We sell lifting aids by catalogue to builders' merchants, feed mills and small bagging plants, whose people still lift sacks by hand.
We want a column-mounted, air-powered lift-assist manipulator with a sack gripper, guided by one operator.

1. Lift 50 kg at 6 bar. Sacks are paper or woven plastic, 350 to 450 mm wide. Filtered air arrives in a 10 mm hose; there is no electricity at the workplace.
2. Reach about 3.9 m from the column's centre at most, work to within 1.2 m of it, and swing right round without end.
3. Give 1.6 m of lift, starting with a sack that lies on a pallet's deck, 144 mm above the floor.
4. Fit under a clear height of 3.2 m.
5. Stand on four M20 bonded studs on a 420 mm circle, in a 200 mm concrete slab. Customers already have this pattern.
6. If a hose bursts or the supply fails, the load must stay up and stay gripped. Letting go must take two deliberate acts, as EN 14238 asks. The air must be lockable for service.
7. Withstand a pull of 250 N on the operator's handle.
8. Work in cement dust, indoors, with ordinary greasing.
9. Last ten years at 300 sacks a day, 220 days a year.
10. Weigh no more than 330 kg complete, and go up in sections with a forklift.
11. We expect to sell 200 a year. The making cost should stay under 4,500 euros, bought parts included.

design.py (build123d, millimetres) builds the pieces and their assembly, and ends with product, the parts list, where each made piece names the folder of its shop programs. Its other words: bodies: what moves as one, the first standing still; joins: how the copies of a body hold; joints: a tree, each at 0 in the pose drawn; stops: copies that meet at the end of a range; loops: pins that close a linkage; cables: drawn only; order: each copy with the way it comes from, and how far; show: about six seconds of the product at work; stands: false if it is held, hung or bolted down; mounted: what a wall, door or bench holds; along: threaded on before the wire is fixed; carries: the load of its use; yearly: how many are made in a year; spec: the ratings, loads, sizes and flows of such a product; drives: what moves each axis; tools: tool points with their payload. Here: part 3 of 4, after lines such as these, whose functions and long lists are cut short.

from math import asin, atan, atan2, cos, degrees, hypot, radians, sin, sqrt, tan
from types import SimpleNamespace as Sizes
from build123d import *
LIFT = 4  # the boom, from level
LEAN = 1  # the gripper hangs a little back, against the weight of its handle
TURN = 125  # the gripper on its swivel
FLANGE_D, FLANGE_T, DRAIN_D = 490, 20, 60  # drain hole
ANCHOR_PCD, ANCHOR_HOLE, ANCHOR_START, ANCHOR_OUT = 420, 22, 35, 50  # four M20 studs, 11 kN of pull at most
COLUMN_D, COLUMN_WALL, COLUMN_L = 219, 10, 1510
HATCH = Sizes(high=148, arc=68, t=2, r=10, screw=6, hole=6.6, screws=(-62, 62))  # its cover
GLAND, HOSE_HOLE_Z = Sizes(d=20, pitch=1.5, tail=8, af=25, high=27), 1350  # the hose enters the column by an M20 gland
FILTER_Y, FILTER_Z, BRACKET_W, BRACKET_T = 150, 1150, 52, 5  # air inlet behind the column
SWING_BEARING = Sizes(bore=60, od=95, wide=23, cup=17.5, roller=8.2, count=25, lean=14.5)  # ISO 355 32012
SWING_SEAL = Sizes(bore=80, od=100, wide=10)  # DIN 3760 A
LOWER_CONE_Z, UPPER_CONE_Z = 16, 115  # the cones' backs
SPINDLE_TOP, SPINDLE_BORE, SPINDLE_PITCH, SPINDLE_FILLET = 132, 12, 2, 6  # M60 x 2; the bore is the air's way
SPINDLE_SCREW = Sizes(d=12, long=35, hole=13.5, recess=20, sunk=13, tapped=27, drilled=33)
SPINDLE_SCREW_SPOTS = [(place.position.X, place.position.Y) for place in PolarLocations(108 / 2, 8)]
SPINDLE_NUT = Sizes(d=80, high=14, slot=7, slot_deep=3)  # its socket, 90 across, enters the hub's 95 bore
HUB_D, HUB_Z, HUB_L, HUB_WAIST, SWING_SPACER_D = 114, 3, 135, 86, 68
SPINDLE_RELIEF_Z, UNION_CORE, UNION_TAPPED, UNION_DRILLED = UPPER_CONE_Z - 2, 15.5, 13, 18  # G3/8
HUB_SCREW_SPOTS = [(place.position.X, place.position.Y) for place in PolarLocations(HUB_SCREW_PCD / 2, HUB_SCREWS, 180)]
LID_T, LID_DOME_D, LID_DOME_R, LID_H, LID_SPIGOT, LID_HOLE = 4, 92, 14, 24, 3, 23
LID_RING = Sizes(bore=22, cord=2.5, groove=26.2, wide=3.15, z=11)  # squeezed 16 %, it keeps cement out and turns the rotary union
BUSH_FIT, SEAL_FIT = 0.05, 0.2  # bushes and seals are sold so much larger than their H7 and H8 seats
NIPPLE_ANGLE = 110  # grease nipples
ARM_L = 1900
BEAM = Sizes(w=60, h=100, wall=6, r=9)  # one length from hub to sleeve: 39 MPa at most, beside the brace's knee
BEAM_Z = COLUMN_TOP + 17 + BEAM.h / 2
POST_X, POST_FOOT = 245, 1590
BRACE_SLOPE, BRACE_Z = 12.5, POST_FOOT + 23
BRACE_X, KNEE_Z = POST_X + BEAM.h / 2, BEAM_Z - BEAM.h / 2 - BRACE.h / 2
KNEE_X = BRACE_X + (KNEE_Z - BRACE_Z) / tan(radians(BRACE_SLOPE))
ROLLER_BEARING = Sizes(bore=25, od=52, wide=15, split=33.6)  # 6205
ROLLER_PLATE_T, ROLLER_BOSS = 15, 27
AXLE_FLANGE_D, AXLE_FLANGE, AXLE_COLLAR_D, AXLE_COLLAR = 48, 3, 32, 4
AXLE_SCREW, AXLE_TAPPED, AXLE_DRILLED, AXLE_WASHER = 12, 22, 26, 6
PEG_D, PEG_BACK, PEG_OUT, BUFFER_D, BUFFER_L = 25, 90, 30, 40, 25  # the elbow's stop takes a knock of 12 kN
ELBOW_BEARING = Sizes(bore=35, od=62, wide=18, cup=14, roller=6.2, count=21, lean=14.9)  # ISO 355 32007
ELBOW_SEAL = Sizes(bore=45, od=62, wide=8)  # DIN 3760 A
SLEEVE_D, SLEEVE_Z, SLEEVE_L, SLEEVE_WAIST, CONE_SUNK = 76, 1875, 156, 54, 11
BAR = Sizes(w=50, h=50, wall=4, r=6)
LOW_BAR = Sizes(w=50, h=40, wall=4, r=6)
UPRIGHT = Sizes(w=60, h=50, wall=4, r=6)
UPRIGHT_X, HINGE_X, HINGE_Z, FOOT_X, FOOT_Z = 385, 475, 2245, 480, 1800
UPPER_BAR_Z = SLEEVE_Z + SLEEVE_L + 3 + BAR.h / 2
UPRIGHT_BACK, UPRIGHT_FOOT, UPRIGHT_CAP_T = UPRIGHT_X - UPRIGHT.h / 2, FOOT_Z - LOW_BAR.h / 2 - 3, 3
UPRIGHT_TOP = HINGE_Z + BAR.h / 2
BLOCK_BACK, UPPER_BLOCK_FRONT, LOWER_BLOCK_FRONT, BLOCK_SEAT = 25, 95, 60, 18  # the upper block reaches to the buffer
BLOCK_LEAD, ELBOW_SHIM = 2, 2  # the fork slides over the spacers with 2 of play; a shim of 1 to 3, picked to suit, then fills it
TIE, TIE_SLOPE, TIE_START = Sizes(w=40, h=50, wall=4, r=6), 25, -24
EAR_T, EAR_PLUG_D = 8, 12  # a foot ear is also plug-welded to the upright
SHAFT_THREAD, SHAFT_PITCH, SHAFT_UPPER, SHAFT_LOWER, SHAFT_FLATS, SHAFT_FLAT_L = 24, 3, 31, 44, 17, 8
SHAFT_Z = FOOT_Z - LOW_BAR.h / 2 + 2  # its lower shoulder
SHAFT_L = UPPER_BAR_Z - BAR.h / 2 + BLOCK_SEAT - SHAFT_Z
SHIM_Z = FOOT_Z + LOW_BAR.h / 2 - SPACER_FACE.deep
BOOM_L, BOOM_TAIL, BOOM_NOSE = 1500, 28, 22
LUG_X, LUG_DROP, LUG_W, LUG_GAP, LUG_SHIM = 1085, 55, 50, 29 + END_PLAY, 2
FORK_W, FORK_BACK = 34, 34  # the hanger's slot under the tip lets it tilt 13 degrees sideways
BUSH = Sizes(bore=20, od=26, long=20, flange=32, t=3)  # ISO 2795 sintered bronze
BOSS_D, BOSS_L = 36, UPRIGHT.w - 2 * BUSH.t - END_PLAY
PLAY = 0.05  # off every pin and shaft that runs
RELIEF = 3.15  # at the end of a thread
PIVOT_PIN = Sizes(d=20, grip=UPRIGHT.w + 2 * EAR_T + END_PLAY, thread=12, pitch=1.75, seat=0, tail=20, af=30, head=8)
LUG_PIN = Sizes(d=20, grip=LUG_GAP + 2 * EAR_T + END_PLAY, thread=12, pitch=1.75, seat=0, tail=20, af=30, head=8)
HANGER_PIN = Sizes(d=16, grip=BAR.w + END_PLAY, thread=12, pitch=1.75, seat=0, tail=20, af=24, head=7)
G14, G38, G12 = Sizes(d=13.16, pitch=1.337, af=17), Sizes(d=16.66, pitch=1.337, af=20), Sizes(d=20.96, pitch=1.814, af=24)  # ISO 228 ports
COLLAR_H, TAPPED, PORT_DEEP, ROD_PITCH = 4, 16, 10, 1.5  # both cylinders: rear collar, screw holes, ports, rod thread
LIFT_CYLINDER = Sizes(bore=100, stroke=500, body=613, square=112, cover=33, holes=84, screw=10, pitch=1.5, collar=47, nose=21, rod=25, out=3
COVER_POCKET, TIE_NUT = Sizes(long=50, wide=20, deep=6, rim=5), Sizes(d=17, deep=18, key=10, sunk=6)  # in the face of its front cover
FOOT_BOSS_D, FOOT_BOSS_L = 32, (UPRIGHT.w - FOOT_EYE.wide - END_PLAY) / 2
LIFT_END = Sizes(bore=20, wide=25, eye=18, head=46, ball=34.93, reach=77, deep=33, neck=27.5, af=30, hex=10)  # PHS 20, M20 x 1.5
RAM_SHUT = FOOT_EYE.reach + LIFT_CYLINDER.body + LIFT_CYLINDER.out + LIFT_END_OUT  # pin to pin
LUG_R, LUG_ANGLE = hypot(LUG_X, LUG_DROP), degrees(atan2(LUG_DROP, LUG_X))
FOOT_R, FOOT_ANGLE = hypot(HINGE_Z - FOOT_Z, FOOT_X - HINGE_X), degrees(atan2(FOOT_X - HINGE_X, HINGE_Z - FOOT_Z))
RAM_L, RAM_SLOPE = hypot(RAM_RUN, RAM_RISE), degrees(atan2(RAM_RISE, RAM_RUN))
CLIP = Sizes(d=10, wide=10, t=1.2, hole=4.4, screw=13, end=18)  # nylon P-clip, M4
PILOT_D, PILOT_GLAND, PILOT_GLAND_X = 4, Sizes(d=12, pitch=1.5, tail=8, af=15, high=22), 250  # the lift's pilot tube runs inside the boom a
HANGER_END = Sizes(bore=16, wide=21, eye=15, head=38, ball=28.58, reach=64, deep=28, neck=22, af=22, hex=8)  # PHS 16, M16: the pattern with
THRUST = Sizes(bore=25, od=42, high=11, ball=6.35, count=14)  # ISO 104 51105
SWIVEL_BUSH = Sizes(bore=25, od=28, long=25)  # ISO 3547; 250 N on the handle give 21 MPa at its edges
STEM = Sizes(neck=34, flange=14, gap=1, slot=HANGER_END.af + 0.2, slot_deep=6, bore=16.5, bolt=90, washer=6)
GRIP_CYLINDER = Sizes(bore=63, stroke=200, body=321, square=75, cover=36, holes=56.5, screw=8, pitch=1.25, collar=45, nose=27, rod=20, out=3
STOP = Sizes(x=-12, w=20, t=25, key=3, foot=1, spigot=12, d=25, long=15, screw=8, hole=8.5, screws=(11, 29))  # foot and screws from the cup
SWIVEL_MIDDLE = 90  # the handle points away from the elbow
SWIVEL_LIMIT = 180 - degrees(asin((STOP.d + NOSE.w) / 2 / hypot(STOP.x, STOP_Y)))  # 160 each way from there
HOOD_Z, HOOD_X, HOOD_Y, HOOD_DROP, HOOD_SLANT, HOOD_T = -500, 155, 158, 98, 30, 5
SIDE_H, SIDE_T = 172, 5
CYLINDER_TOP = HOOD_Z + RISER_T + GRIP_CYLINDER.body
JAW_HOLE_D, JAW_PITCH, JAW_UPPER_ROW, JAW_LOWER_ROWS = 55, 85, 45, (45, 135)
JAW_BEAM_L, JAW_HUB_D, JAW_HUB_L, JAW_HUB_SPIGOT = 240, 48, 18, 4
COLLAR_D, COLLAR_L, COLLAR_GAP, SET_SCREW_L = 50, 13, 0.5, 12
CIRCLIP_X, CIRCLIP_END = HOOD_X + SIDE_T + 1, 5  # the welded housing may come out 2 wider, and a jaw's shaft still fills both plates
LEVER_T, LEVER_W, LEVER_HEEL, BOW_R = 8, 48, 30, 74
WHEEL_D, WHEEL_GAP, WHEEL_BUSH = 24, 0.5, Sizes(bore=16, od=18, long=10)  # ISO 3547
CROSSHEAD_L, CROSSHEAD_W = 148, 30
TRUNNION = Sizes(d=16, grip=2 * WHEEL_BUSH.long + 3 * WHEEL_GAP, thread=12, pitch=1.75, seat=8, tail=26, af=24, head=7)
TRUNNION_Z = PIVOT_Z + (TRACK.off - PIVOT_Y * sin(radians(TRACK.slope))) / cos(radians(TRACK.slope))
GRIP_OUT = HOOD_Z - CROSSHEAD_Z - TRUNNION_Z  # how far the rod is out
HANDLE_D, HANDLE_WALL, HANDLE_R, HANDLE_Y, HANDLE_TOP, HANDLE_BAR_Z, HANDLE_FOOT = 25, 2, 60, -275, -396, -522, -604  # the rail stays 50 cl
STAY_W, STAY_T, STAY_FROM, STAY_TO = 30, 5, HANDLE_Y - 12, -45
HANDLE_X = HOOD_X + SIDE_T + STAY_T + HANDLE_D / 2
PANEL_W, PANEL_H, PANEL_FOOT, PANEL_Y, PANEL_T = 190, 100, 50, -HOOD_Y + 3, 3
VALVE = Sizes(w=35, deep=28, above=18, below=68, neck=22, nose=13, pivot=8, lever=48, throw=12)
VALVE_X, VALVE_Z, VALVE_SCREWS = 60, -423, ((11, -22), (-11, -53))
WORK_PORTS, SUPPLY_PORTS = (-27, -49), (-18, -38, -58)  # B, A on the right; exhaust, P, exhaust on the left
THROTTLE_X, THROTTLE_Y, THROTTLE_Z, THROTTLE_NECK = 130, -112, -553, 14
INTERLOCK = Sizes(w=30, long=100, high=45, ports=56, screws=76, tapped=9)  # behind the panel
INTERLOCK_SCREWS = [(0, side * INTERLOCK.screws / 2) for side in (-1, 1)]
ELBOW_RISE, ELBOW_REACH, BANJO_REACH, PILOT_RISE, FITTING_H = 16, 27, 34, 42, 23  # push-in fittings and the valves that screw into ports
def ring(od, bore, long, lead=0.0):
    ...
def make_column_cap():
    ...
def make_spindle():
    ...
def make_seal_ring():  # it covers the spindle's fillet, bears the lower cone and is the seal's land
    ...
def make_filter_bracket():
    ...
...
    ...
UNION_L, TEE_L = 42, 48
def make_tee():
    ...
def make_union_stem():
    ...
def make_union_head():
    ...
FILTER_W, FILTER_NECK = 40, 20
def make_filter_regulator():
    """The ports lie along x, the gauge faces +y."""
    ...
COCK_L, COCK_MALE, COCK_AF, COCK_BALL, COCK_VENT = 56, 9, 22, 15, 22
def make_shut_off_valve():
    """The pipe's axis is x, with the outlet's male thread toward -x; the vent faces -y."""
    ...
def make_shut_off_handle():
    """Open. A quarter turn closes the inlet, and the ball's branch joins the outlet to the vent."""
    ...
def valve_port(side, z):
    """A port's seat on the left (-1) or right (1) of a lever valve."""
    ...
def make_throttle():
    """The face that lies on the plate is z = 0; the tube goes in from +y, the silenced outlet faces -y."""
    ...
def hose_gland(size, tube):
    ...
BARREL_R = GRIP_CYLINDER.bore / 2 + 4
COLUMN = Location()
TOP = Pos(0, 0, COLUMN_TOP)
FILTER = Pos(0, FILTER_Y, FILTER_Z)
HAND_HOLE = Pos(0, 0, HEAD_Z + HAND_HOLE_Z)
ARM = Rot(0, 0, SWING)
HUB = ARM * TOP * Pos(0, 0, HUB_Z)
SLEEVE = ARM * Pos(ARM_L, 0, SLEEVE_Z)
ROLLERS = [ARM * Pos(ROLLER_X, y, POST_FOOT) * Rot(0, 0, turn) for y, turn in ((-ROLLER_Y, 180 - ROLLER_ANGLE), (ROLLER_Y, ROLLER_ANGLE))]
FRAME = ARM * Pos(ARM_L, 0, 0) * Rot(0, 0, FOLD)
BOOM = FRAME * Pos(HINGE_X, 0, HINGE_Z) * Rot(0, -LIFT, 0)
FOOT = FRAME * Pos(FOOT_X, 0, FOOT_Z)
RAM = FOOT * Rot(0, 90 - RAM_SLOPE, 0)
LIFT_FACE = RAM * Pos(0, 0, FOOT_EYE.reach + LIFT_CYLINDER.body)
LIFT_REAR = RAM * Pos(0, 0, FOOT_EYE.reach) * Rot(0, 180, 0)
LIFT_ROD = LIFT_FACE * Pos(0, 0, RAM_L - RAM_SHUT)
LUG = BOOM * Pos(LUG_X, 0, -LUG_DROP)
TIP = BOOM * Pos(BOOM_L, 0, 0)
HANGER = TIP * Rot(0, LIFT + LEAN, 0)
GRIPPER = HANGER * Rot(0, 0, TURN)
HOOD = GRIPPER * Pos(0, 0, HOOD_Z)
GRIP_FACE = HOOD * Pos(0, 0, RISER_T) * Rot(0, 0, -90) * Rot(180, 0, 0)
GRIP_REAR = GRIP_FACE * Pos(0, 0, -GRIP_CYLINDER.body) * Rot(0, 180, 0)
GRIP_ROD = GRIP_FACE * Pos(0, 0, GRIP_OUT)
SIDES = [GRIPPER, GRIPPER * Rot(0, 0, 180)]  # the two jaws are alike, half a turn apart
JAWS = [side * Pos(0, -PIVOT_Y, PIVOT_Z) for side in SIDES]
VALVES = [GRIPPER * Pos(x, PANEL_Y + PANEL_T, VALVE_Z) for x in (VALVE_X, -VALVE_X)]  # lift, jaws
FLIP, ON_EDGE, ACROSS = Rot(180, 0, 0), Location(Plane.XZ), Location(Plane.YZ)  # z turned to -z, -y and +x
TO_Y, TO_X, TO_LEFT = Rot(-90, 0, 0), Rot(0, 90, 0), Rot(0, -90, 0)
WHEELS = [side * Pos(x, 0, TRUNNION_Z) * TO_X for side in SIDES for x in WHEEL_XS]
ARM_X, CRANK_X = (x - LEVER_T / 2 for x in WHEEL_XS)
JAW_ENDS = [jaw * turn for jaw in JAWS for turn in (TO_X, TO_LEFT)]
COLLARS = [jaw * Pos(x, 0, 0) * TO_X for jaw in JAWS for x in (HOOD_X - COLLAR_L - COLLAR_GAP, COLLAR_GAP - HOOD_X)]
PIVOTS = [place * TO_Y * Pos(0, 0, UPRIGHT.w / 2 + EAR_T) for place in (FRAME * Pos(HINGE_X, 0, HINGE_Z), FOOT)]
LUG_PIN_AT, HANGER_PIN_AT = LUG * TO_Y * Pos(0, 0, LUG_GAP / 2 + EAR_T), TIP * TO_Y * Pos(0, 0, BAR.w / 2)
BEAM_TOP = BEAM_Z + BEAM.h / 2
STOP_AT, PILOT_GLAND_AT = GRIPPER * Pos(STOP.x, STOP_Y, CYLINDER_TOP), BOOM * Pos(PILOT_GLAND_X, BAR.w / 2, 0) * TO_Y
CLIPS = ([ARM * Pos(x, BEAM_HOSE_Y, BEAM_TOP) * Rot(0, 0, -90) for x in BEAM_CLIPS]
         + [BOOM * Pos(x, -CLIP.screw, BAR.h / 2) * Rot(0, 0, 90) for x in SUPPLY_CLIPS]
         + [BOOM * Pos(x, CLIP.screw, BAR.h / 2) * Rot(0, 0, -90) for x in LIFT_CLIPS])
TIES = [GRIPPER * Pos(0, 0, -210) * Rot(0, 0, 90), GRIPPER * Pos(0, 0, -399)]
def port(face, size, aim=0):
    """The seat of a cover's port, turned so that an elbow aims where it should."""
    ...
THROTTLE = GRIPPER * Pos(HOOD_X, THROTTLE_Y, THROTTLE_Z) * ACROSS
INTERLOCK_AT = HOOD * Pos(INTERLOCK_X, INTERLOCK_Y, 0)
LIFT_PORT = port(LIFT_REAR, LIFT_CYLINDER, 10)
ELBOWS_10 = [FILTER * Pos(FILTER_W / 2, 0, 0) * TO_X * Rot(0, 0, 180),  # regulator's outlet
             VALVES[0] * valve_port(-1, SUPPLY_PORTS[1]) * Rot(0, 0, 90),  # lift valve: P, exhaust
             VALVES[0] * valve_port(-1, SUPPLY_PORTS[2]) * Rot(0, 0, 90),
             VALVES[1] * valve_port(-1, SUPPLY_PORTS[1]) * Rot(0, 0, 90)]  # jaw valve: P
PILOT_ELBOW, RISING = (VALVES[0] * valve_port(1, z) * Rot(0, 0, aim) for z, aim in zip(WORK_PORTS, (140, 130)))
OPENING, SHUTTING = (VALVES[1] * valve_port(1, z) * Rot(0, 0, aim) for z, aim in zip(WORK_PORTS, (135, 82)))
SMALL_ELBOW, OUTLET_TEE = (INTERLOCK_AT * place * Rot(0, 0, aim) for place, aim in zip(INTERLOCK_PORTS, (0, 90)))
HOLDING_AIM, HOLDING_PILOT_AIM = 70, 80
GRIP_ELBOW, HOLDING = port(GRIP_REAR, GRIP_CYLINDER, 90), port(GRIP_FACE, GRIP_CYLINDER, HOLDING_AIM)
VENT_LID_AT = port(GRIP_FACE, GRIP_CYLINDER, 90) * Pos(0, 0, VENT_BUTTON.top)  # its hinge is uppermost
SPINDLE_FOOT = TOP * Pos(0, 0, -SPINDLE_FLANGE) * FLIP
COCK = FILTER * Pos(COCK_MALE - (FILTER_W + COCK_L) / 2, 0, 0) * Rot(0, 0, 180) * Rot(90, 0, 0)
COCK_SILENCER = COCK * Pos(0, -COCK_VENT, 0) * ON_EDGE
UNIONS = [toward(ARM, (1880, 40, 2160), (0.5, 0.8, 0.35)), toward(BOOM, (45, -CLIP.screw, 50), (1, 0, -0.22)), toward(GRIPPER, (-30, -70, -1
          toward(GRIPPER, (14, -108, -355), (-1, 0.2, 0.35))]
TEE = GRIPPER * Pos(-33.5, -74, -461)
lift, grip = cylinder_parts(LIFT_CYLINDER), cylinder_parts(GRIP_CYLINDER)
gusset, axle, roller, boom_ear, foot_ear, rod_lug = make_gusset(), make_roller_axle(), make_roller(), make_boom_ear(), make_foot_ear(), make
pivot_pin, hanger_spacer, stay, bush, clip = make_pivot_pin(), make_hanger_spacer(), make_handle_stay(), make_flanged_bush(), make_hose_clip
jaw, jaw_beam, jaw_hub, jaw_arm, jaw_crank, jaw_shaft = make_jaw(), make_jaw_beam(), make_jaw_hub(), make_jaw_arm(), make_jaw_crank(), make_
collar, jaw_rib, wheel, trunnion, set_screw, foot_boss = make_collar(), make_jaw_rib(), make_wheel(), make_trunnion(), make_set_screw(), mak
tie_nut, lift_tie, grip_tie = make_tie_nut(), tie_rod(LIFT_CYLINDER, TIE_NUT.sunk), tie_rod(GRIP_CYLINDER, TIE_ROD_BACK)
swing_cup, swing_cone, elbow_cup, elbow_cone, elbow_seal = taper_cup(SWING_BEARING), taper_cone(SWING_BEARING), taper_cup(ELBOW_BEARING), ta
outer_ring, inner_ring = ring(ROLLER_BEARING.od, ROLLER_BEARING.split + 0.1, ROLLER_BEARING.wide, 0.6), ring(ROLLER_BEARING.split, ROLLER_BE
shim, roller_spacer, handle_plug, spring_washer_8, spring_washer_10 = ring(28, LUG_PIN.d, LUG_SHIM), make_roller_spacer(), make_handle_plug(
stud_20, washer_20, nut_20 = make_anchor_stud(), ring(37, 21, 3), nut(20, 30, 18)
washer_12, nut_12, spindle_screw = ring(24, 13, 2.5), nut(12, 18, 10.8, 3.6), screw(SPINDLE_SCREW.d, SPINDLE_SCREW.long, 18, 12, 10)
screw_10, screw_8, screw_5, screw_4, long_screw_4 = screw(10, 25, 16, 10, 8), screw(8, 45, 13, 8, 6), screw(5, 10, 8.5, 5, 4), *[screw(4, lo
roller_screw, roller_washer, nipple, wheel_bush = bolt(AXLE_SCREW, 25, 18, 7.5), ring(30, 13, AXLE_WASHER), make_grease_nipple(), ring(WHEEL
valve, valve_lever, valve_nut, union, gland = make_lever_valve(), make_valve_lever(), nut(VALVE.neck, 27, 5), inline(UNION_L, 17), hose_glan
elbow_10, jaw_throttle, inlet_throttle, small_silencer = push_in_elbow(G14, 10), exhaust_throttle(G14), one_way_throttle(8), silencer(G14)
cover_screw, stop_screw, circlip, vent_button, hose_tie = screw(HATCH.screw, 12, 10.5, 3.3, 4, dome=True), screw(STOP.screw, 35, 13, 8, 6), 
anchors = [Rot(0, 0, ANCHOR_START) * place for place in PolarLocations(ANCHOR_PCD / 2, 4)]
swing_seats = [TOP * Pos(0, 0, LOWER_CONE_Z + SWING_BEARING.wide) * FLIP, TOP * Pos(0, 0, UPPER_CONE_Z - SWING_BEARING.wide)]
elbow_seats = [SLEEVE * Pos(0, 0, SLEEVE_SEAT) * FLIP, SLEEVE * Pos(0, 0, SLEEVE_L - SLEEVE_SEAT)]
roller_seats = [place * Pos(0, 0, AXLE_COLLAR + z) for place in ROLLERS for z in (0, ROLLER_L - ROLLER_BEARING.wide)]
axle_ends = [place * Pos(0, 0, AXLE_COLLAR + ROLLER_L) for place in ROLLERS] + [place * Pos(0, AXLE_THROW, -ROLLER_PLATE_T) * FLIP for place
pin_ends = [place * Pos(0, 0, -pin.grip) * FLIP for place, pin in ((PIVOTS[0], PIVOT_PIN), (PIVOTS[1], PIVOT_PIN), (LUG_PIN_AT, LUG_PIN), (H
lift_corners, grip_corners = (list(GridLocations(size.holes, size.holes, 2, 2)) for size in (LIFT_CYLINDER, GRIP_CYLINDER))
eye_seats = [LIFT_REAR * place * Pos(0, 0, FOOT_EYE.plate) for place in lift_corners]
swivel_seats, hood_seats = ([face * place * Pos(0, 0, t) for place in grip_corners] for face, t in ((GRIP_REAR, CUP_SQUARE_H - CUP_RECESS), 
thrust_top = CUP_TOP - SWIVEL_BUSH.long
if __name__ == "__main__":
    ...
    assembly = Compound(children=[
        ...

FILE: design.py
        *[HAND_HOLE * Pos(0, COLUMN_D / 2 + HATCH.t, z) * TO_Y * cover_screw for z in HATCH.screws],  # Cover screw
        TOP * make_column_cap(),  # Column cap-1
        TOP * make_spindle(),  # Spindle-1
        *[TOP * Pos(x, y, -SPINDLE_SCREW.sunk) * spindle_screw for x, y in SPINDLE_SCREW_SPOTS],  # Spindle screw
        SPINDLE_FOOT * push_in_fitting(G38),  # Spindle fitting-1
        TOP * make_seal_ring(),  # Seal ring-1
        FILTER * Pos(0, 0, FILTER_NECK) * make_filter_bracket(),  # Filter bracket-1
        *[place * stud_20 for place in anchors],  # Anchor stud
        *[place * Pos(0, 0, FLANGE_T) * washer_20 for place in anchors],  # Anchor washer
        *[place * Pos(0, 0, FLANGE_T + 3) * nut_20 for place in anchors],  # Anchor nut
        FILTER * make_filter_regulator(),  # Filter regulator-1
        FILTER * Pos(0, 0, FILTER_NECK + BRACKET_T) * nut(33, 40, 6),  # Regulator nut-1
        COCK * make_shut_off_valve(),  # Shut-off valve-1
        COCK * make_shut_off_handle(),  # Shut-off handle-1
        COCK * Pos(COCK_L / 2, 0, 0) * TO_X * push_in_fitting(G14),  # Inlet fitting-1
        Pos(0, COLUMN_D / 2, HOSE_HOLE_Z) * TO_Y * gland,  # Hose gland-1
        *[place * swing_cone for place in swing_seats],  # Swing cone
        HUB * Pos(0, 0, HUB_SHOULDERS[0]) * make_swing_spacer(),  # Swing spacer-1
        TOP * Pos(0, 0, UPPER_CONE_Z) * make_spindle_nut(),  # Spindle nut-1
        TOP * Pos(0, 0, SPINDLE_TOP) * make_union_stem(),  # Rotary union stem-1

        HUB * make_hub(),  # Hub-1
        ARM * Pos(0, 0, BEAM_Z) * make_beam(),  # Beam-1
        ARM * Pos(POST_X, 0, POST_FOOT) * TO_LEFT * make_arm_post(),  # Arm post-1
        ARM * Pos(BRACE_X, 0, BRACE_Z) * ON_EDGE * Rot(0, 0, BRACE_SLOPE) * make_brace(),  # Brace-1
        ARM * Pos(KNEE_X, 0, KNEE_Z) * ON_EDGE * make_brace_tip(),  # Brace tip-1
        SLEEVE * make_sleeve(),  # Sleeve-1
        ARM * Pos(0, 0, POST_FOOT - ROLLER_PLATE_T) * make_roller_plate(),  # Roller plate-1
        *[place * axle for place in ROLLERS],  # Roller axle
        ARM * Pos(ARM_L - PEG_BACK, 0, BEAM_Z - BEAM.h / 2 + 3) * make_stop_peg(),  # Stop peg-1
        ARM * Pos(ARM_L - PEG_BACK, 0, BEAM_TOP + PEG_OUT - BUFFER_L) * make_buffer(),  # Buffer-1
        *[place * swing_cup for place in swing_seats],  # Swing cup
        HUB * Pos(0, 0, SEAL_SEAT - SWING_SEAL.wide) * shaft_seal(SWING_SEAL),  # Swing seal-1
        HUB * Pos(0, 0, HUB_L) * make_hub_lid(),  # Hub lid-1
        HUB * Pos(0, 0, HUB_L + LID_RING.z) * make_lid_ring(),  # Lid ring-1
        *[HUB * Pos(x, y, HUB_L + LID_T) * screw_5 for x, y in HUB_SCREW_SPOTS],  # Lid screw
        TOP * Pos(0, 0, SPINDLE_TOP) * make_union_head(),  # Rotary union head-1
        *[place * Rot(0, 0, NIPPLE_ANGLE) * Pos(d / 2, 0, z) * TO_X * nipple for place, d, z in ((HUB, HUB_D, HUB_NIPPLE_Z), (SLEEVE, SLEEVE_D, SLEEVE_L / 2))],  # Grease nipple
        *[place * Pos(0, 0, AXLE_COLLAR) * roller for place in ROLLERS],  # Roller
        *[place * outer_ring for place in roller_seats],  # Roller bearing outer
        *[place * inner_ring for place in roller_seats],  # Roller bearing inner
        *[place * Pos(0, 0, AXLE_COLLAR + ROLLER_BEARING.wide) * roller_spacer for place in ROLLERS],  # Roller spacer
        *[place * roller_washer for place in axle_ends],  # Roller washer
        *[place * Pos(0, 0, AXLE_WASHER) * roller_screw for place in axle_ends],  # Roller screw
        *[place * elbow_cup for place in elbow_seats],  # Elbow cup
        *[place * elbow_seal for place in (SLEEVE, SLEEVE * Pos(0, 0, SLEEVE_L) * FLIP)],  # Elbow seal

        FRAME * Pos(UPRIGHT_X, 0, UPRIGHT_FOOT) * TO_LEFT * make_upright(),  # Upright-1
        FRAME * Pos(UPRIGHT_X, 0, UPRIGHT_TOP) * make_upright_cap(),  # Upright cap-1
        FRAME * Pos(UPPER_BLOCK_FRONT, 0, UPPER_BAR_Z) * make_upper_bar(),  # Upper bar-1
        FRAME * Pos(LOWER_BLOCK_FRONT, 0, FOOT_Z) * make_lower_bar(),  # Lower bar-1
        FRAME * Pos(0, 0, UPPER_BAR_Z) * make_upper_block(),  # Upper block-1
        FRAME * Pos(0, 0, FOOT_Z) * make_lower_block(),  # Lower block-1
        FRAME * Pos(TIE_X, 0, TIE_Z) * ON_EDGE * Rot(0, 0, TIE_SLOPE) * make_tie(),  # Tie-1
        *[FRAME * Pos(HINGE_X, y, HINGE_Z) * ON_EDGE * boom_ear for y in (UPRIGHT.w / 2 + EAR_T, -UPRIGHT.w / 2)],  # Boom ear
        *[FOOT * Pos(0, y, 0) * ON_EDGE * foot_ear for y in (UPRIGHT.w / 2 + EAR_T, -UPRIGHT.w / 2)],  # Foot ear
        *[FOOT * turn * Pos(0, 0, UPRIGHT.w / 2 - FOOT_BOSS_L) * foot_boss for turn in (TO_Y, ON_EDGE)],  # Foot boss
        *[place * elbow_cone for place in elbow_seats],  # Elbow cone
        FRAME * Pos(0, 0, SHAFT_Z) * make_elbow_shaft(),  # Elbow shaft-1
        SLEEVE * Pos(0, 0, SLEEVE_L - CONE_SUNK) * make_upper_spacer(),  # Upper spacer-1
        SLEEVE * Pos(0, 0, SLEEVE_SEAT) * make_middle_spacer(),  # Middle spacer-1
        FRAME * Pos(0, 0, SHIM_Z + ELBOW_SHIM) * make_lower_spacer(),  # Lower spacer-1
        FRAME * Pos(0, 0, SHIM_Z) * ring(ELBOW_SEAL.bore, ELBOW_BEARING.bore, ELBOW_SHIM),  # Elbow shim-1
        FRAME * Pos(0, 0, FOOT_Z - LOW_BAR.h / 2) * FLIP * ring(44, 25, 4),  # Elbow washer-1
        FRAME * Pos(0, 0, FOOT_Z - LOW_BAR.h / 2 - 4) * FLIP * nut(SHAFT_THREAD, 36, 21.5, 7.2),  # Elbow nut-1
        *[place * pivot_pin for place in PIVOTS],  # Pivot pin
        *[place * washer_12 for place in pin_ends],  # Pin washer
        *[place * Pos(0, 0, 2.5) * nut_12 for place in pin_ends],  # Lock nut

        BOOM * make_boom(),  # Boom-1
        BOOM * TO_Y * Pos(0, 0, -BOSS_L / 2) * make_hinge_boss(),  # Hinge boss-1
        *[BOOM * turn * Pos(0, 0, BOSS_L / 2) * bush for turn in (TO_Y, ON_EDGE)],  # Bronze bush
        *[LUG * Pos(0, y, 0) * ON_EDGE * Rot(0, 0, -90) * rod_lug for y in (LUG_GAP / 2 + EAR_T, -LUG_GAP / 2)],  # Rod lug
        LUG_PIN_AT * make_lug_pin(),  # Lug pin-1
        LUG * rod_end_ball(LIFT_END),  # Lift rod end ball-1
        *[LUG * turn * Pos(0, 0, LIFT_END.wide / 2 + 0.1) * shim for turn in (TO_Y, ON_EDGE)],  # Lug shim
        HANGER_PIN_AT * make_hanger_pin(),  # Hanger pin-1
        *[TIP * turn * Pos(0, 0, HANGER_END.wide / 2 + 0.1) * hanger_spacer for turn in (TO_Y, ON_EDGE)],  # Hanger spacer
        TIP * rod_end_ball(HANGER_END),  # Hanger ball-1
        PILOT_GLAND_AT * hose_gland(PILOT_GLAND, PILOT_D),  # Pilot gland-1

        LIFT_FACE * lift.barrel,  # Lift barrel-1
        LIFT_FACE * make_lift_front_cover(),  # Lift front cover-1
        LIFT_REAR * lift.rear,  # Lift rear cover-1
        *[LIFT_FACE * place * lift_tie for place in lift_corners],  # Lift tie rod
        *[LIFT_FACE * place * tie_nut for place in lift_corners],  # Lift tie nut
        LIFT_FACE * Pos(0, 0, -6) * lift.guide,  # Lift rod guide-1
        LIFT_FACE * Pos(0, 0, LIFT_CYLINDER.nose - 8) * lift.rod_seal,  # Lift rod seal-1
        LIFT_ROD * lift.rod,  # Lift piston rod-1
        LIFT_ROD * Pos(0, 0, piston_z(LIFT_CYLINDER) + piston_l(LIFT_CYLINDER) / 2 - 5) * lift.piston_seal,  # Lift piston seal-1
        RAM * make_foot_eye(),  # Foot eye-1
        *[place * spring_washer_10 for place in eye_seats],  # Eye washer
        *[place * Pos(0, 0, 2.5) * screw_10 for place in eye_seats],  # Eye screw
        LIFT_PORT * make_lift_holding_valve(),  # Lift holding valve-1
        LIFT_PORT * vent_button,  # Lift vent button-1
        port(LIFT_FACE, LIFT_CYLINDER) * exhaust_throttle(G12),  # Breather-1
        RAM * Pos(0, 0, RAM_L) * rod_end(LIFT_END),  # Lift rod end-1
        RAM * Pos(0, 0, RAM_L - LIFT_END.reach) * FLIP * nut(20, 30, 10),  # Lift rod nut-1

        HANGER * rod_end(HANGER_END),  # Hanger eye-1
        HANGER * Pos(0, 0, STEM_Z) * make_swivel_stem(),  # Swivel stem-1
        HANGER * Pos(0, 0, STEM_Z - STEM_L) * FLIP * ring(40, 17, STEM.washer),  # Stem washer-1
        HANGER * Pos(0, 0, STEM_Z - STEM_L - STEM.washer) * FLIP * bolt(HANGER_END.bore, STEM.bolt, 24, 10),  # Stem bolt-1
        HANGER * Pos(0, 0, thrust_top - THRUST.high) * make_thrust_race(),  # Thrust race-1
        HANGER * Pos(0, 0, thrust_top) * FLIP * make_thrust_washer(),  # Thrust housing washer-1
        HANGER * Pos(0, 0, thrust_top) * ring(SWIVEL_BUSH.od + BUSH_FIT, SWIVEL_BUSH.bore, SWIVEL_BUSH.long, 0.3),  # Swivel bush-1
        GRIPPER * Pos(0, 0, CYLINDER_TOP) * make_swivel_cup(),  # Swivel cup-1
        STOP_AT * make_stop_post(),  # Stop post-1
        STOP_AT * Pos(0, 0, CUP_H + STEM.gap) * make_stop_buffer(),  # Stop buffer-1
        *[STOP_AT * Pos(0, STOP.t / 2, z) * TO_Y * stop_screw for z in STOP.screws],  # Stop screw
        *[place * spring_washer_8 for place in swivel_seats + hood_seats],  # Spring washer
        *[place * Pos(0, 0, 2) * screw_8 for place in swivel_seats + hood_seats],  # Cylinder screw
        HOOD * make_riser(),  # Riser-1

        GRIP_FACE * grip.barrel,  # Grip barrel-1
        GRIP_FACE * cover(GRIP_CYLINDER, True),  # Grip front cover-1
        GRIP_REAR * grip.rear,  # Grip rear cover-1
        *[GRIP_FACE * place * grip_tie for place in grip_corners],  # Grip tie rod
        GRIP_FACE * Pos(0, 0, -6) * grip.guide,  # Grip rod guide-1
        GRIP_FACE * Pos(0, 0, GRIP_CYLINDER.nose - 8) * grip.rod_seal,  # Grip rod seal-1
        GRIP_ROD * grip.rod,  # Grip piston rod-1
        GRIP_ROD * Pos(0, 0, piston_z(GRIP_CYLINDER) + piston_l(GRIP_CYLINDER) / 2 - 5) * grip.piston_seal,  # Grip piston seal-1
        GRIP_ROD * Pos(0, 0, GRIP_CYLINDER.out + 8) * FLIP * nut(16, 24, 8),  # Grip rod nut-1
        GRIPPER * Pos(0, 0, TRUNNION_Z) * make_crosshead(),  # Crosshead-1

        *[side * Pos(CROSSHEAD_L / 2 + TRUNNION.grip, 0, TRUNNION_Z) * TO_X * trunnion for side in SIDES],  # Trunnion
        *[place * Pos(0, 0, -WHEEL_BUSH.long / 2) * wheel for place in WHEELS],  # Wheel
        *[place * Pos(0, 0, -WHEEL_BUSH.long / 2) * wheel_bush for place in WHEELS],  # Wheel bush

        HOOD * make_hood(),  # Hood-1
        HOOD * Pos(-HOOD_X - SIDE_T, 0, 0) * ACROSS * make_left_side(),  # Left side-1
        HOOD * Pos(HOOD_X, 0, 0) * ACROSS * make_right_side(),  # Right side-1
        HOOD * Pos(0, PANEL_Y, 0) * make_panel(),  # Panel-1
        *[GRIPPER * Pos(x, STAY_FROM, HANDLE_FOOT) * ACROSS * stay for x in (HOOD_X + SIDE_T, -HOOD_X - SIDE_T - STAY_T)],  # Handle stay
        GRIPPER * Pos(0, HANDLE_Y, HANDLE_FOOT) * make_handle_loop(),  # Handle loop-1
        GRIPPER * Pos(0, HANDLE_Y, HANDLE_BAR_Z) * make_handle_bar(),  # Handle bar-1
        *[GRIPPER * Pos(x, HANDLE_Y, HANDLE_FOOT) * handle_plug for x in (HANDLE_X, -HANDLE_X)],  # Handle plug
        *[place * jaw for place in JAWS],  # Jaw
        *[place * jaw_beam for place in JAWS],  # Jaw beam
        *[place * Pos(x - LEVER_T / 2, 0, 0) * ACROSS * jaw_rib for place in JAWS for x in (-JAW_PITCH, JAW_PITCH)],  # Jaw rib
        *[place * Pos(0, 0, JAW_BEAM_L / 2) * jaw_hub for place in JAW_ENDS],  # Jaw hub
        *[place * Pos(0, 0, JAW_BEAM_L / 2 + JAW_HUB_L) * bush for place in JAW_ENDS],  # Bronze bush
        *[place * Pos(ARM_X, 0, 0) * ACROSS * jaw_arm for place in JAWS],  # Jaw arm
        *[place * Pos(CRANK_X, 0, 0) * ACROSS * jaw_crank for place in JAWS],  # Jaw crank
        *[place * TO_X * Pos(0, 0, -JAW_SHAFT_L / 2) * jaw_shaft for place in JAWS],  # Jaw shaft
        *[place * Pos(0, 0, CIRCLIP_X) * circlip for place in JAW_ENDS],  # Circlip
        *[place * collar for place in COLLARS],  # Collar
        *[place * Pos((BUSH.bore - PLAY) / 2 + SET_SCREW_L, 0, COLLAR_L / 2) * TO_X * set_screw for place in COLLARS],  # Set screw

        VALVES[0] * valve,  # Lift valve-1
        VALVES[0] * Pos(0, -VALVE.pivot, 0) * ON_EDGE * valve_lever,  # Lift lever-1
        VALVES[1] * valve,  # Jaw valve-1
        VALVES[1] * Pos(0, -VALVE.pivot, 0) * Rot(90 + VALVE.throw, 0, 0) * valve_lever,  # Jaw lever-1
        *[place * Pos(0, -PANEL_T, 0) * ON_EDGE * valve_nut for place in VALVES],  # Valve nut
        *[place * Pos(x, -PANEL_T, z) * ON_EDGE * screw_4 for place in VALVES for x, z in VALVE_SCREWS],  # Button screw
        *[place * elbow_10 for place in ELBOWS_10],  # Push-in elbow
        SMALL_ELBOW * push_in_elbow(G14, 8),  # Small elbow-1
        PILOT_ELBOW * push_in_elbow(G14, PILOT_D),  # Pilot elbow-1
        GRIP_ELBOW * push_in_elbow(G38, 8),  # Grip elbow-1
        HOLDING * holding_valve(G38, 8, 8, HOLDING_PILOT_AIM),  # Holding valve-1
        HOLDING * vent_button,  # Grip vent button-1
        VENT_LID_AT * make_vent_guard(),  # Vent guard-1
        VENT_LID_AT * make_vent_lid(),  # Vent lid-1
        RISING * one_way_throttle(10),  # Rising throttle-1
        *[place * inlet_throttle for place in (OPENING, SHUTTING)],  # Jaw inlet throttle
        INTERLOCK_AT * make_interlock_valve(),  # Interlock valve-1
        INTERLOCK_AT * RELEASE_SEAT * make_interlock_button(),  # Interlock button-1
        *[INTERLOCK_AT * Pos(x, y, -HOOD_T) * FLIP * long_screw_4 for x, y in INTERLOCK_SCREWS],  # Interlock screw
        OUTLET_TEE * push_in_tee(G14, 8),  # Outlet tee-1
        *[place * small_silencer for place in (VALVES[0] * valve_port(-1, SUPPLY_PORTS[0]), COCK_SILENCER)],  # Silencer
        *[place * jaw_throttle for place in (*[VALVES[1] * valve_port(-1, z) for z in SUPPLY_PORTS[::2]], INTERLOCK_AT * INTERLOCK_PORTS[2])],  # Jaw throttle
        THROTTLE * make_throttle(),  # Lowering throttle-1
        THROTTLE * Pos(0, 0, SIDE_T) * nut(THROTTLE_NECK, 24, 6),  # Throttle nut-1
        HOOD * Pos(THROTTLE_X, THROTTLE_Y, 0) * gland,  # Hose gland-2
        TEE * make_tee(),  # Tee-1
        *[place * union for place in UNIONS],  # Hose union
        *[place * clip for place in CLIPS],  # Hose clip
        *[place * Pos(CLIP.screw, 0, 2 * CLIP.t) * screw_4 for place in CLIPS],  # Button screw
        *[place * hose_tie for place in TIES],  # Hose tie
    ])


# ================================================================ the product
def spot(place, x=0, y=0, z=0):
    return list((place * Pos(x, y, z)).position)


def way(place, x, y, z):
    return list(((place * Pos(x, y, z)).position - place.position).normalized())


def each(name, *numbers):
    """Copies of a piece: all up to one number, or from the first number to the second."""
    first, last = numbers if len(numbers) == 2 else (1, *numbers)
    return [f"{name}-{k}" for k in range(first, last + 1)]


def one(*names):
    return [f"{name}-1" for name in names]


def thread(male, d, pitch, start, end):
    return {"male": male, "d": d, "pitch": pitch, "from": list(start), "to": list(end)}


def along_z(male, d, pitch, start, end):
    return thread(male, d, pitch, (0, 0, start), (0, 0, end))


def made(name, material="mild steel S235", finish=None, threads=None):
    entry = {"folder": name.lower().replace(" ", "_"), "material": material, "finish": finish or RED}
    return {name: entry | ({"threads": threads} if threads else {})}


def bought(name, sold_as, finish=None, material=None, grams=None, threads=None, **more):
    entry = {"bought": sold_as, "finish": finish, "material": material, "grams": grams, "threads": threads} | more
    return {name: {key: value for key, value in entry.items() if value}}


def pin(name, size):
    return made(name, "steel C45", "zinc steel", [along_z(True, size.thread, size.pitch, -size.grip - size.seat - RELIEF, -size.grip - size.tail)])


def fitting(name, sold_as, size, grams, finish="black plastic"):
    return bought(name, sold_as, finish, "brass", grams, [along_z(True, size.d, size.pitch, 0, -THREAD_L)])


def port_threads(places):
    return [thread(False, G14.d, G14.pitch, spot(place), spot(place, z=-PORT_DEEP)) for place in places]


def cylinder(name, sold_as, size, finishes, grams, nuts=False):
    """The front cover is tapped for the tie rods, or held by their nuts."""
    a, start, end = size.holes / 2, (-TIE_NUT.sunk, -TIE_NUT.deep) if nuts else (-TIE_ROD_BACK, -size.cover), (TIE_ROD_BACK - size.body, size.cover - size.body)
    holes = [thread(False, size.screw, size.pitch, (x, y, 0), (x, y, -size.cover)) for x in (a, -a) for y in (a, -a)]
    inlet = [thread(False, size.port.d, size.port.pitch, (0, size.square / 2, -size.cover / 2), (0, size.square / 2 - PORT_DEEP, -size.cover / 2))]
    return (bought(f"{name} barrel", sold_as, finishes[0], "aluminium", grams[0])
            | bought(f"{name} front cover", sold_as, finishes[1], "aluminium", grams[1], inlet if nuts else holes + inlet)
            | bought(f"{name} rear cover", sold_as, finishes[1], "aluminium", grams[2], holes + inlet)
            | bought(f"{name} piston rod", sold_as, "chrome", "chromed steel C45", grams[3], [along_z(True, size.thread, ROD_PITCH, size.out, size.out + size.tail)])
            | bought(f"{name} tie rod", sold_as, "zinc steel", "steel", grams[4], [along_z(True, size.screw, size.pitch, *span) for span in (start, end)])
            | (bought(f"{name} tie nut", sold_as, "zinc steel", "steel", 20, [along_z(False, size.screw, size.pitch, -4, -TIE_NUT.deep)]) if nuts else {})
            | bought(f"{name} rod guide", sold_as, "bronze", "sintered bronze", size.rod + 6)
            | bought(f"{name} rod seal", sold_as, "black rubber", "rubber NBR", 5)
            | bought(f"{name} piston seal", sold_as, "black rubber", "rubber NBR", 15))


def cylinder_case(name):
    return one(*[f"{name} {part}" for part in ("barrel", "front cover", "rear cover", "rod guide", "rod seal")]) + each(f"{name} tie rod", 4)


def cylinder_rod(name):
    return one(f"{name} piston rod", f"{name} piston seal")


def lever_valve(name, sold_as):
    threads = port_threads([valve_port(1, z) for z in WORK_PORTS] + [valve_port(-1, z) for z in SUPPLY_PORTS])
    threads += [thread(False, 4, 0.7, (x, 0, z), (x, 7, z)) for x, z in VALVE_SCREWS] + [thread(True, VALVE.neck, 1.5, (0, 0, 0), (0, -VALVE.nose, 0))]
    return bought(f"{name} valve", sold_as, "dark grey paint", "aluminium", 200, threads) | bought(f"{name} lever", sold_as, "black plastic", "steel", 20)


def hose(d, colour, *points):
    """Points are (body, place, (x, y, z)), with a heading where a fitting or clip sets it."""
    at = [Vector(spot(place, *point)) for _, place, point, *_ in points]
    through = []
    for k, (body, place, _, *heading) in enumerate(points):
        smooth = heading or (at[k + 1] - at[k]).normalized() + (at[k] - at[k - 1]).normalized()
        through.append([body, list(at[k]), way(place, *heading[0]) if heading else list(smooth.normalized())])
    return {"d": d, "finish": colour, "through": through}


def run(body, place, *points):
    return [(body, place, point) for point in points]


def socket(body, elbow, out, reach=ELBOW_REACH):
    """The mouth of a push-in elbow, which a hose leaves (1) or enters (-1)."""
    return body, elbow, (reach, 0, ELBOW_RISE), (out, 0, 0)


def pilot_socket(body, valve, aim):
    """The mouth of a holding valve's pilot, which a hose enters."""
    return body, valve * Rot(0, 0, aim), (ELBOW_REACH, 0, PILOT_RISE), LEFT


def tied(place, lean=0):
    """Down the gripper's barrel, under a tie."""
    return "gripper", place, (BARREL_R + CLIP.d / 2, 0, 0), (0, lean, -1)


def mouth(body, place, z, heading=1):
    """An end of a fitting that lies along z."""
    return body, place, (0, 0, z), (0, 0, heading)


def in_tee(branch, out):
    """The straight length in a branch of the tee, which a hose leaves (1) or enters (-1)."""
    return [("gripper", TEE, tuple(Vector(branch) * far), tuple(Vector(branch) * out)) for far in (TEE_L / 2 - SEATED, TEE_L / 2)][::out]


def in_union(body, k, out):
    """The straight length in a union's socket, which a hose leaves (1) or enters (-1)."""
    return [mouth(body, UNIONS[k], out * far) for far in (UNION_L / 2 - SEATED, UNION_L / 2)][::out]


def clipped(body, place, heading):
    return body, place, (0, 0, CLIP.d / 2 + CLIP.t), (0, heading, 0)


def put(names, place=COLUMN, side=(0, 0, 1), travel=60):
    return {"put": [names] if isinstance(names, str) else names, "from": way(place, *side), "travel": travel}


def over_lever(name, square, along):
    """A way in for the jaw valve or its nut: square to the panel near it, and along the leaning lever beyond."""
    lever = GRIPPER * Rot(VALVE.throw, 0, 0)
    return {"put": [name], "path": [list(Vector(way(GRIPPER, *Y)) * square), list(Vector(way(lever, *Y)) * along)]}


def group(name, first, *steps):
    return {"group": name, "steps": [{"put": [first] if isinstance(first, str) else first}, *steps]}


def hinge(name, on, moves, place, axis, **more):
    return {"name": name, "type": "hinge", "on": on, "moves": moves, "at": spot(place), "axis": way(place, *axis)} | more


def button(name, on, place, travel, *unit):
    """A valve's button, which moves along z."""
    return {"name": name, "type": "slide", "on": on, "moves": name, "at": spot(place), "axis": way(place, *Z), "range": sorted([0, travel]), "holds_by": one(*unit)}


def boom_angle(long):
    """The boom's angle when the lift cylinder's pins are so far apart."""
    return LUG_ANGLE + FOOT_ANGLE + degrees(asin((long**2 - LUG_R**2 - FOOT_R**2) / (2 * LUG_R * FOOT_R)))


def shank_meets(x, z):
    """How far the hanger swings from square to the boom until its shank meets an edge."""
    return degrees(atan2(x, -z) - asin(HANGER_END.neck / 2 / hypot(x, z)))


RED, ORANGE, BLUE = "#d81e14 paint", "#e8874a plastic", "#4a64b4 plastic"
X, Y, Z, LEFT, FRONT, BELOW = (1, 0, 0), (0, 1, 0), (0, 0, 1), (-1, 0, 0), (0, -1, 0), (0, 0, -1)
PAYLOAD, BAR_AIR = 50, 6
LIFT_RANGE = [boom_angle(RAM_SHUT) - LIFT, boom_angle(RAM_SHUT + LIFT_CYLINDER.stroke) - LIFT]  # 51 degrees down, with the jaws' edges on a pallet's deck, to 17 up
HANGER_RANGE = [LIFT + LEAN - shank_meets(FORK_BACK, -BAR.h / 2), LIFT + LEAN + shank_meets(BOOM_NOSE, BAR.h / 2 - BAR.wall)]  # the slot's end, the tube's roof
SWIVEL_RANGE = [SWIVEL_MIDDLE - TURN + side * SWIVEL_LIMIT for side in (-1, 1)]
GRIP_RANGE = [GRIP_OUT - GRIP_CYLINDER.stroke, GRIP_OUT]  # wide open, shut
LIFT_PUSH, GRIP_PULL = 4712, 1682  # N at 6 bar; the rated load asks 3.2 bar of the lift at the bottom, 4.4 level and 4.8 at the top, and its seals 0.3 more
LIFT_TORQUE = LIFT_PUSH * FOOT_R * cos(radians(RAM_SLOPE - FOOT_ANGLE)) / 1000  # N m as drawn; 1,710 at the bottom and 1,750 at the top, where the load asks 910 and 1,390
WHEEL_BODIES = ["front outer wheel", "front inner wheel", "rear outer wheel", "rear inner wheel"]
SPINDLE_SCREWS = each("Spindle screw", len(SPINDLE_SCREW_SPOTS))
JAW_BODIES = ["front jaw", "rear jaw"]
LIFT_HOLDER = "pilot-operated check valve banjo G1/2 with flow control and vent button, 10 mm tube, 4 mm pilot, 10 bar"
GRIP_HOLDER = "pilot-operated check valve banjo G3/8 with vent button, 8 mm tube and pilot, 10 bar"
BUTTON_GUARD = "spring-shut hinged guard for a 16 mm push button, steel"
RELEASE_VALVE = "3/2 valve G1/4, normally closed, guarded push button, spring return, 10 bar"
LOCKOUT_VALVE = "lockable venting ball valve G1/4, male to female, G1/4 exhaust, 14 bar"
WELDED = """Base flange, Gusset, Column, Column head, Column cap, Filter bracket, Hub, Beam, Arm post, Brace, Brace tip, Sleeve, Upright, Upright cap, Upper bar, Lower bar,
    Lower block, Tie, Boom ear, Foot ear, Foot boss, Boom, Hinge boss, Rod lug, Hood, Left side, Right side, Panel, Handle stay, Handle loop, Handle bar, Jaw beam, Jaw hub, Jaw rib"""

pieces = {}
for entry in [
    *[made(name.strip()) for name in WELDED.split(",")],
    *[made(name, "structural steel S355") for name in ("Roller plate", "Stop peg", "Jaw", "Jaw arm", "Jaw crank")],
    made("Spindle", "alloy steel 42CrMo4", "steel", [along_z(True, SWING_BEARING.bore, SPINDLE_PITCH, SPINDLE_RELIEF_Z + RELIEF, SPINDLE_TOP)]),
    made("Roller axle", "alloy steel 42CrMo4", "blackened steel"),
    made("Upper block", threads=[along_z(False, SHAFT_THREAD, SHAFT_PITCH, BLOCK_SEAT - BAR.h / 2, BAR.h / 2)]),
    made("Hub lid", finish="blackened steel"),
    made("Roller", "PA6", "#f0e8d8 plastic"),
    made("Buffer", "TPU", "black rubber"),
    made("Stop buffer", "TPU", "black rubber"),
    made("Stop post", "steel C45", "black paint"),
    made("Hand hole cover"),
    made("Elbow shaft", "alloy steel 42CrMo4", "blackened steel", [along_z(True, SHAFT_THREAD, SHAFT_PITCH, -SHAFT_RELIEF, -SHAFT_LOWER), along_z(True, SHAFT_THREAD, SHAFT_PITCH, SHAFT_L + SHAFT_RELIEF, SHAFT_L + SHAFT_UPPER)]),
    *[made(name, "steel C45", "zinc steel") for name in ("Seal ring", "Upper spacer", "Hanger spacer", "Collar", "Swivel stem", "Wheel")],
    *[made(name, finish="steel") for name in ("Swing spacer", "Middle spacer", "Roller spacer")],
    made("Lower spacer", "steel C45"),
    made("Jaw shaft", "steel C45", "blackened steel"),
    made("Swivel cup", finish="black paint"),
    made("Riser", finish="black paint"),
    made("Crosshead", threads=[thread(False, TRUNNION.thread, TRUNNION.pitch, (s * CROSSHEAD_L / 2, 0, 0), (s * (CROSSHEAD_L / 2 - TRUNNION_TAPPED), 0, 0)) for s in (1, -1)]),
    pin("Pivot pin", PIVOT_PIN), pin("Lug pin", LUG_PIN), pin("Hanger pin", HANGER_PIN), pin("Trunnion", TRUNNION),

    bought("Anchor stud", "bonded anchor stud M20, the part above the floor", "zinc steel", "steel", 120, [along_z(True, 20, 2.5, 0, ANCHOR_OUT)]),
    bought("Anchor washer", "ISO7089 M20"), bought("Anchor nut", "ISO4032 M20"),
    bought("Elbow washer", "ISO7089 M24", "blackened steel"), bought("Elbow nut", "ISO7040 M24", "blackened steel"),
    bought("Pin washer", "ISO7089 M12"), bought("Lock nut", "ISO7040 M12"),
    bought("Lift rod nut", "ISO4035 M20x1.5"), bought("Grip rod nut", "ISO4035 M16x1.5"), bought("Stem bolt", f"ISO4017 M16x{STEM.bolt}"), bought("Spindle screw", f"ISO4762 M12x{SPINDLE_SCREW.long}"),
    bought("Eye screw", "ISO4762 M10x25"), bought("Cylinder screw", "ISO4762 M8x45"), bought("Interlock screw", "ISO7380 M4x12"), bought("Lid screw", "ISO4762 M5x10"),
    bought("Button screw", "ISO7380 M4x8"), bought("Set screw", "ISO4026 M6x12"), bought("Roller screw", "ISO4017 M12x25"), bought("Lid ring", "ORING 22x2.5"),
    bought("Roller washer", "heavy washer DIN 7349 M12, 13 x 30 x 6", "zinc steel", "steel", 27),
    bought("Spring washer", "spring lock washer M8, DIN 7980, square section, 8.1 x 12.7 x 2", "blackened steel", "spring steel", 1.1),
    bought("Eye washer", "spring lock washer M10, DIN 7980, square section, 10.2 x 16 x 2.5", "blackened steel", "spring steel", 2.2),
    bought("Stem washer", "heavy washer DIN 7349 M16, 17 x 40 x 6", "zinc steel", "steel", 48),
    bought("Cover screw", "ISO7380 M6x12"), bought("Stop screw", "ISO4762 M8x35"),
    bought("Circlip", "shaft circlip DIN 471 20 x 1.2, groove 19 x 1.3", "blackened spring steel", "spring steel", 1.3, flexible=True),
    bought("Elbow shim", "shim ring 35 x 45 x 2, steel, DIN 988", "steel", "steel", 9.9),
    bought("Lug shim", "shim ring 20 x 28 x 2, steel, DIN 988", "steel", "steel", 4.7),
    bought("Spindle nut", "self-locking slotted nut GUK M60x2", "zinc steel", "steel", 190, [along_z(False, SWING_BEARING.bore, SPINDLE_PITCH, 0, SPINDLE_NUT.high)]),
    bought("Grease nipple", "grease nipple M6, DIN 71412 A, straight", "zinc steel", "zinc steel", 3, [along_z(True, 6, 1, -5.5, 0)]),
    bought("Swing cup", "taper roller bearing 32012, 60 x 95 x 23", "ground steel", "bearing steel 100Cr6", 200),
    bought("Swing cone", "taper roller bearing 32012, 60 x 95 x 23", "ground steel", "bearing steel 100Cr6", 390),
    bought("Elbow cup", "taper roller bearing 32007, 35 x 62 x 18", "ground steel", "bearing steel 100Cr6", 75),
    bought("Elbow cone", "taper roller bearing 32007, 35 x 62 x 18", "ground steel", "bearing steel 100Cr6", 150),
    bought("Swing seal", "rotary shaft seal 80 x 100 x 10, type A, nbr", "black rubber", "rubber", 62),
    bought("Elbow seal", "rotary shaft seal 45 x 62 x 8, type A, nbr", "black rubber", "rubber", 25),
    bought("Roller bearing outer", "BEARING 6205"), bought("Roller bearing inner", "BEARING 6205"),
    bought("Thrust race", "axial ball bearing 51105, 25 x 42 x 11", "ground steel", "bearing steel 100Cr6", 38),
    bought("Thrust housing washer", "axial ball bearing 51105, 25 x 42 x 11", "ground steel", "bearing steel 100Cr6", 22),
    bought("Bronze bush", "flanged sintered bush 20 x 26 x 20, flange 32 x 3", "bronze", "sintered bronze SINT-A50, oil-soaked", 34),
    bought("Swivel bush", "wrapped bush 25 x 28 x 25, PTFE lined", "bronze", "bronze", 24),
    bought("Wheel bush", "wrapped bush 16 x 18 x 10, PTFE lined", "bronze", "bronze", 4),
    bought("Lift rod end", "female rod end M20 x 1.5, right-hand, bore 20, 42.5 kN", "zinc steel", "zinc steel", 286, [along_z(False, 20, 1.5, -LIFT_END.reach, LIFT_END.deep - LIFT_END.reach)]),
    bought("Lift rod end ball", "female rod end M20 x 1.5, right-hand, bore 20, 42.5 kN", "chrome", "bearing steel", 94),
    bought("Hanger eye", "female rod end M16, right-hand, bore 16, 28.5 kN, head 38 (PHS 16)", "zinc steel", "zinc steel", 157, [along_z(False, 16, 2, -HANGER_END.reach, HANGER_END.deep - HANGER_END.reach)]),
    bought("Hanger ball", "female rod end M16, right-hand, bore 16, 28.5 kN, head 38 (PHS 16)", "chrome", "bearing steel", 53),

    cylinder("Lift", "profile air cylinder SU 100 x 500, cushioned, 4712 N at 6 bar", LIFT_CYLINDER, ("#767c84 paint", "black paint"), (3300, 750, 800, 3000, 330), nuts=True),
    cylinder("Grip", "ISO air cylinder 63 x 200, cushioned, 1870 N at 6 bar", GRIP_CYLINDER, ("anodised aluminium", "anodised aluminium"), (720, 400, 380, 920, 110)),
    bought("Foot eye", "rear eye CA for SU 100, pin 20, with bronze liner", "black paint", "cast iron", 1250),
    lever_valve("Lift", "hand lever valve 5/3 G1/4, exhaust centre, spring return, 8 bar"),
    lever_valve("Jaw", "hand lever valve 5/2 G1/4, detented, 8 bar"),
    bought("Interlock valve", RELEASE_VALVE, "dark grey paint", "aluminium", 320, port_threads(INTERLOCK_PORTS) + [thread(False, 4, 0.7, (x, y, 0), (x, y, INTERLOCK.tapped)) for x, y in INTERLOCK_SCREWS]),
    bought("Interlock button", RELEASE_VALVE, "black plastic", "acetal", 4),
    bought("Valve nut", "panel nut M22x1.5", "blackened steel", "steel", 10, [along_z(False, VALVE.neck, 1.5, 0, 5)]),
    bought("Filter regulator", "filter regulator G1/4 with gauge and backflow, 0.5 to 8.5 bar", "dark grey paint", "aluminium", 320,
           [thread(False, G14.d, G14.pitch, (s * FILTER_W / 2, 0, 0), (s * (FILTER_W / 2 - PORT_DEEP), 0, 0)) for s in (1, -1)] + [along_z(True, 33, 1.5, FILTER_NECK, 36)]),
    bought("Regulator nut", "panel nut M33x1.5", "black plastic", "acetal", 6, [along_z(False, 33, 1.5, 0, 6)]),
    bought("Shut-off valve", LOCKOUT_VALVE, "nickel", "brass", 140,
           [thread(male, G14.d, G14.pitch, (s * COCK_L / 2, 0, 0), (s * (COCK_L / 2 - COCK_MALE), 0, 0)) for male, s in ((True, -1), (False, 1))] + port_threads([Pos(0, -COCK_VENT, 0) * ON_EDGE])),
    bought("Shut-off handle", LOCKOUT_VALVE, "red paint", "steel", 38),
    bought("Rotary union stem", "rotary push-in fitting on ball bearings, G3/8 male to 10 mm tube, 10 bar", "nickel", "brass", 45, [along_z(True, G38.d, G38.pitch, 0, -THREAD_L)]),
    bought("Rotary union head", "rotary push-in fitting on ball bearings, G3/8 male to 10 mm tube, 10 bar", "black plastic", "brass", 40),
    bought("Lowering throttle", "panel-mount exhaust throttle with silencer, 10 mm tube, 10 bar", "nickel", "brass", 70, [along_z(True, THROTTLE_NECK, 1, 0, 13)]),
    bought("Throttle nut", "panel nut M14x1", "blackened steel", "steel", 12, [along_z(False, THROTTLE_NECK, 1, 0, 6)]),
    fitting("Inlet fitting", "push-in pneumatic fitting G1/4, 10 mm tube, straight, 10 bar", G14, 22, "nickel"),
    fitting("Spindle fitting", "push-in pneumatic fitting G3/8, 10 mm tube, straight, 10 bar", G38, 30, "nickel"),
    fitting("Push-in elbow", "all-metal push-in elbow G1/4 for 10 mm tube, 16 bar", G14, 28),
    fitting("Small elbow", "all-metal push-in elbow G1/4 for 8 mm tube, 16 bar", G14, 22),
    fitting("Grip elbow", "all-metal push-in elbow G3/8 for 8 mm tube, 16 bar", G38, 34),
    fitting("Pilot elbow", "all-metal push-in elbow G1/4 for 4 mm tube, 16 bar", G14, 17),
    fitting("Outlet tee", "all-metal push-in run tee G1/4 for 8 mm tube, 16 bar", G14, 32),
    fitting("Rising throttle", "one-way flow control banjo G1/4 for 10 mm tube, 10 bar", G14, 48, "nickel"),
    fitting("Jaw inlet throttle", "one-way flow control banjo G1/4 for 8 mm tube, 10 bar", G14, 44, "nickel"),
    fitting("Holding valve", GRIP_HOLDER, G38, 95, "nickel"), bought("Grip vent button", GRIP_HOLDER, "red plastic", "acetal", 0.4),
    bought("Vent guard", BUTTON_GUARD, "zinc steel", "steel", 6), bought("Vent lid", BUTTON_GUARD, "zinc steel", "steel", 10),
    fitting("Lift holding valve", LIFT_HOLDER, G12, 150, "nickel"), bought("Lift vent button", LIFT_HOLDER, "red plastic", "acetal", 0.4),
    fitting("Jaw throttle", "exhaust throttle with sintered silencer G1/4", G14, 16, "brass"),
    fitting("Silencer", "flat sintered silencer G1/4", G14, 12, "brass"),
    fitting("Breather", "exhaust throttle with sintered silencer G1/2", G12, 34, "brass"),
    bought("Tee", "push-in tee, 10 mm tube, 10 bar", "black plastic", "PBT", 18),
    bought("Hose union", "push-in straight union, 10 mm tube, 10 bar", "black plastic", "PBT", 12),
    bought("Hose gland", "nylon gland M20 x 1.5 for 7 to 13 mm, as tightened", "black plastic", "PA6", 13, [along_z(True, GLAND.d, GLAND.pitch, 0, -GLAND.tail)]),
    bought("Pilot gland", "nylon gland M12 x 1.5 for 3.5 to 7 mm, as tightened", "black plastic", "PA6", 4, [along_z(True, PILOT_GLAND.d, PILOT_GLAND.pitch, 0, -PILOT_GLAND.tail)]),
    bought("Handle plug", "ribbed insert for round tube 25 x 2", "black plastic", "LDPE", 3),
    bought("Hose clip", "nylon P-clip 10 mm, 10 wide, M4", "black plastic", "PA6", 1, flexible=True),
    bought("Hose tie", "cable tie 4.8 x 370", "dark grey plastic", "PA6", 2, flexible=True),
]:
    pieces |= entry
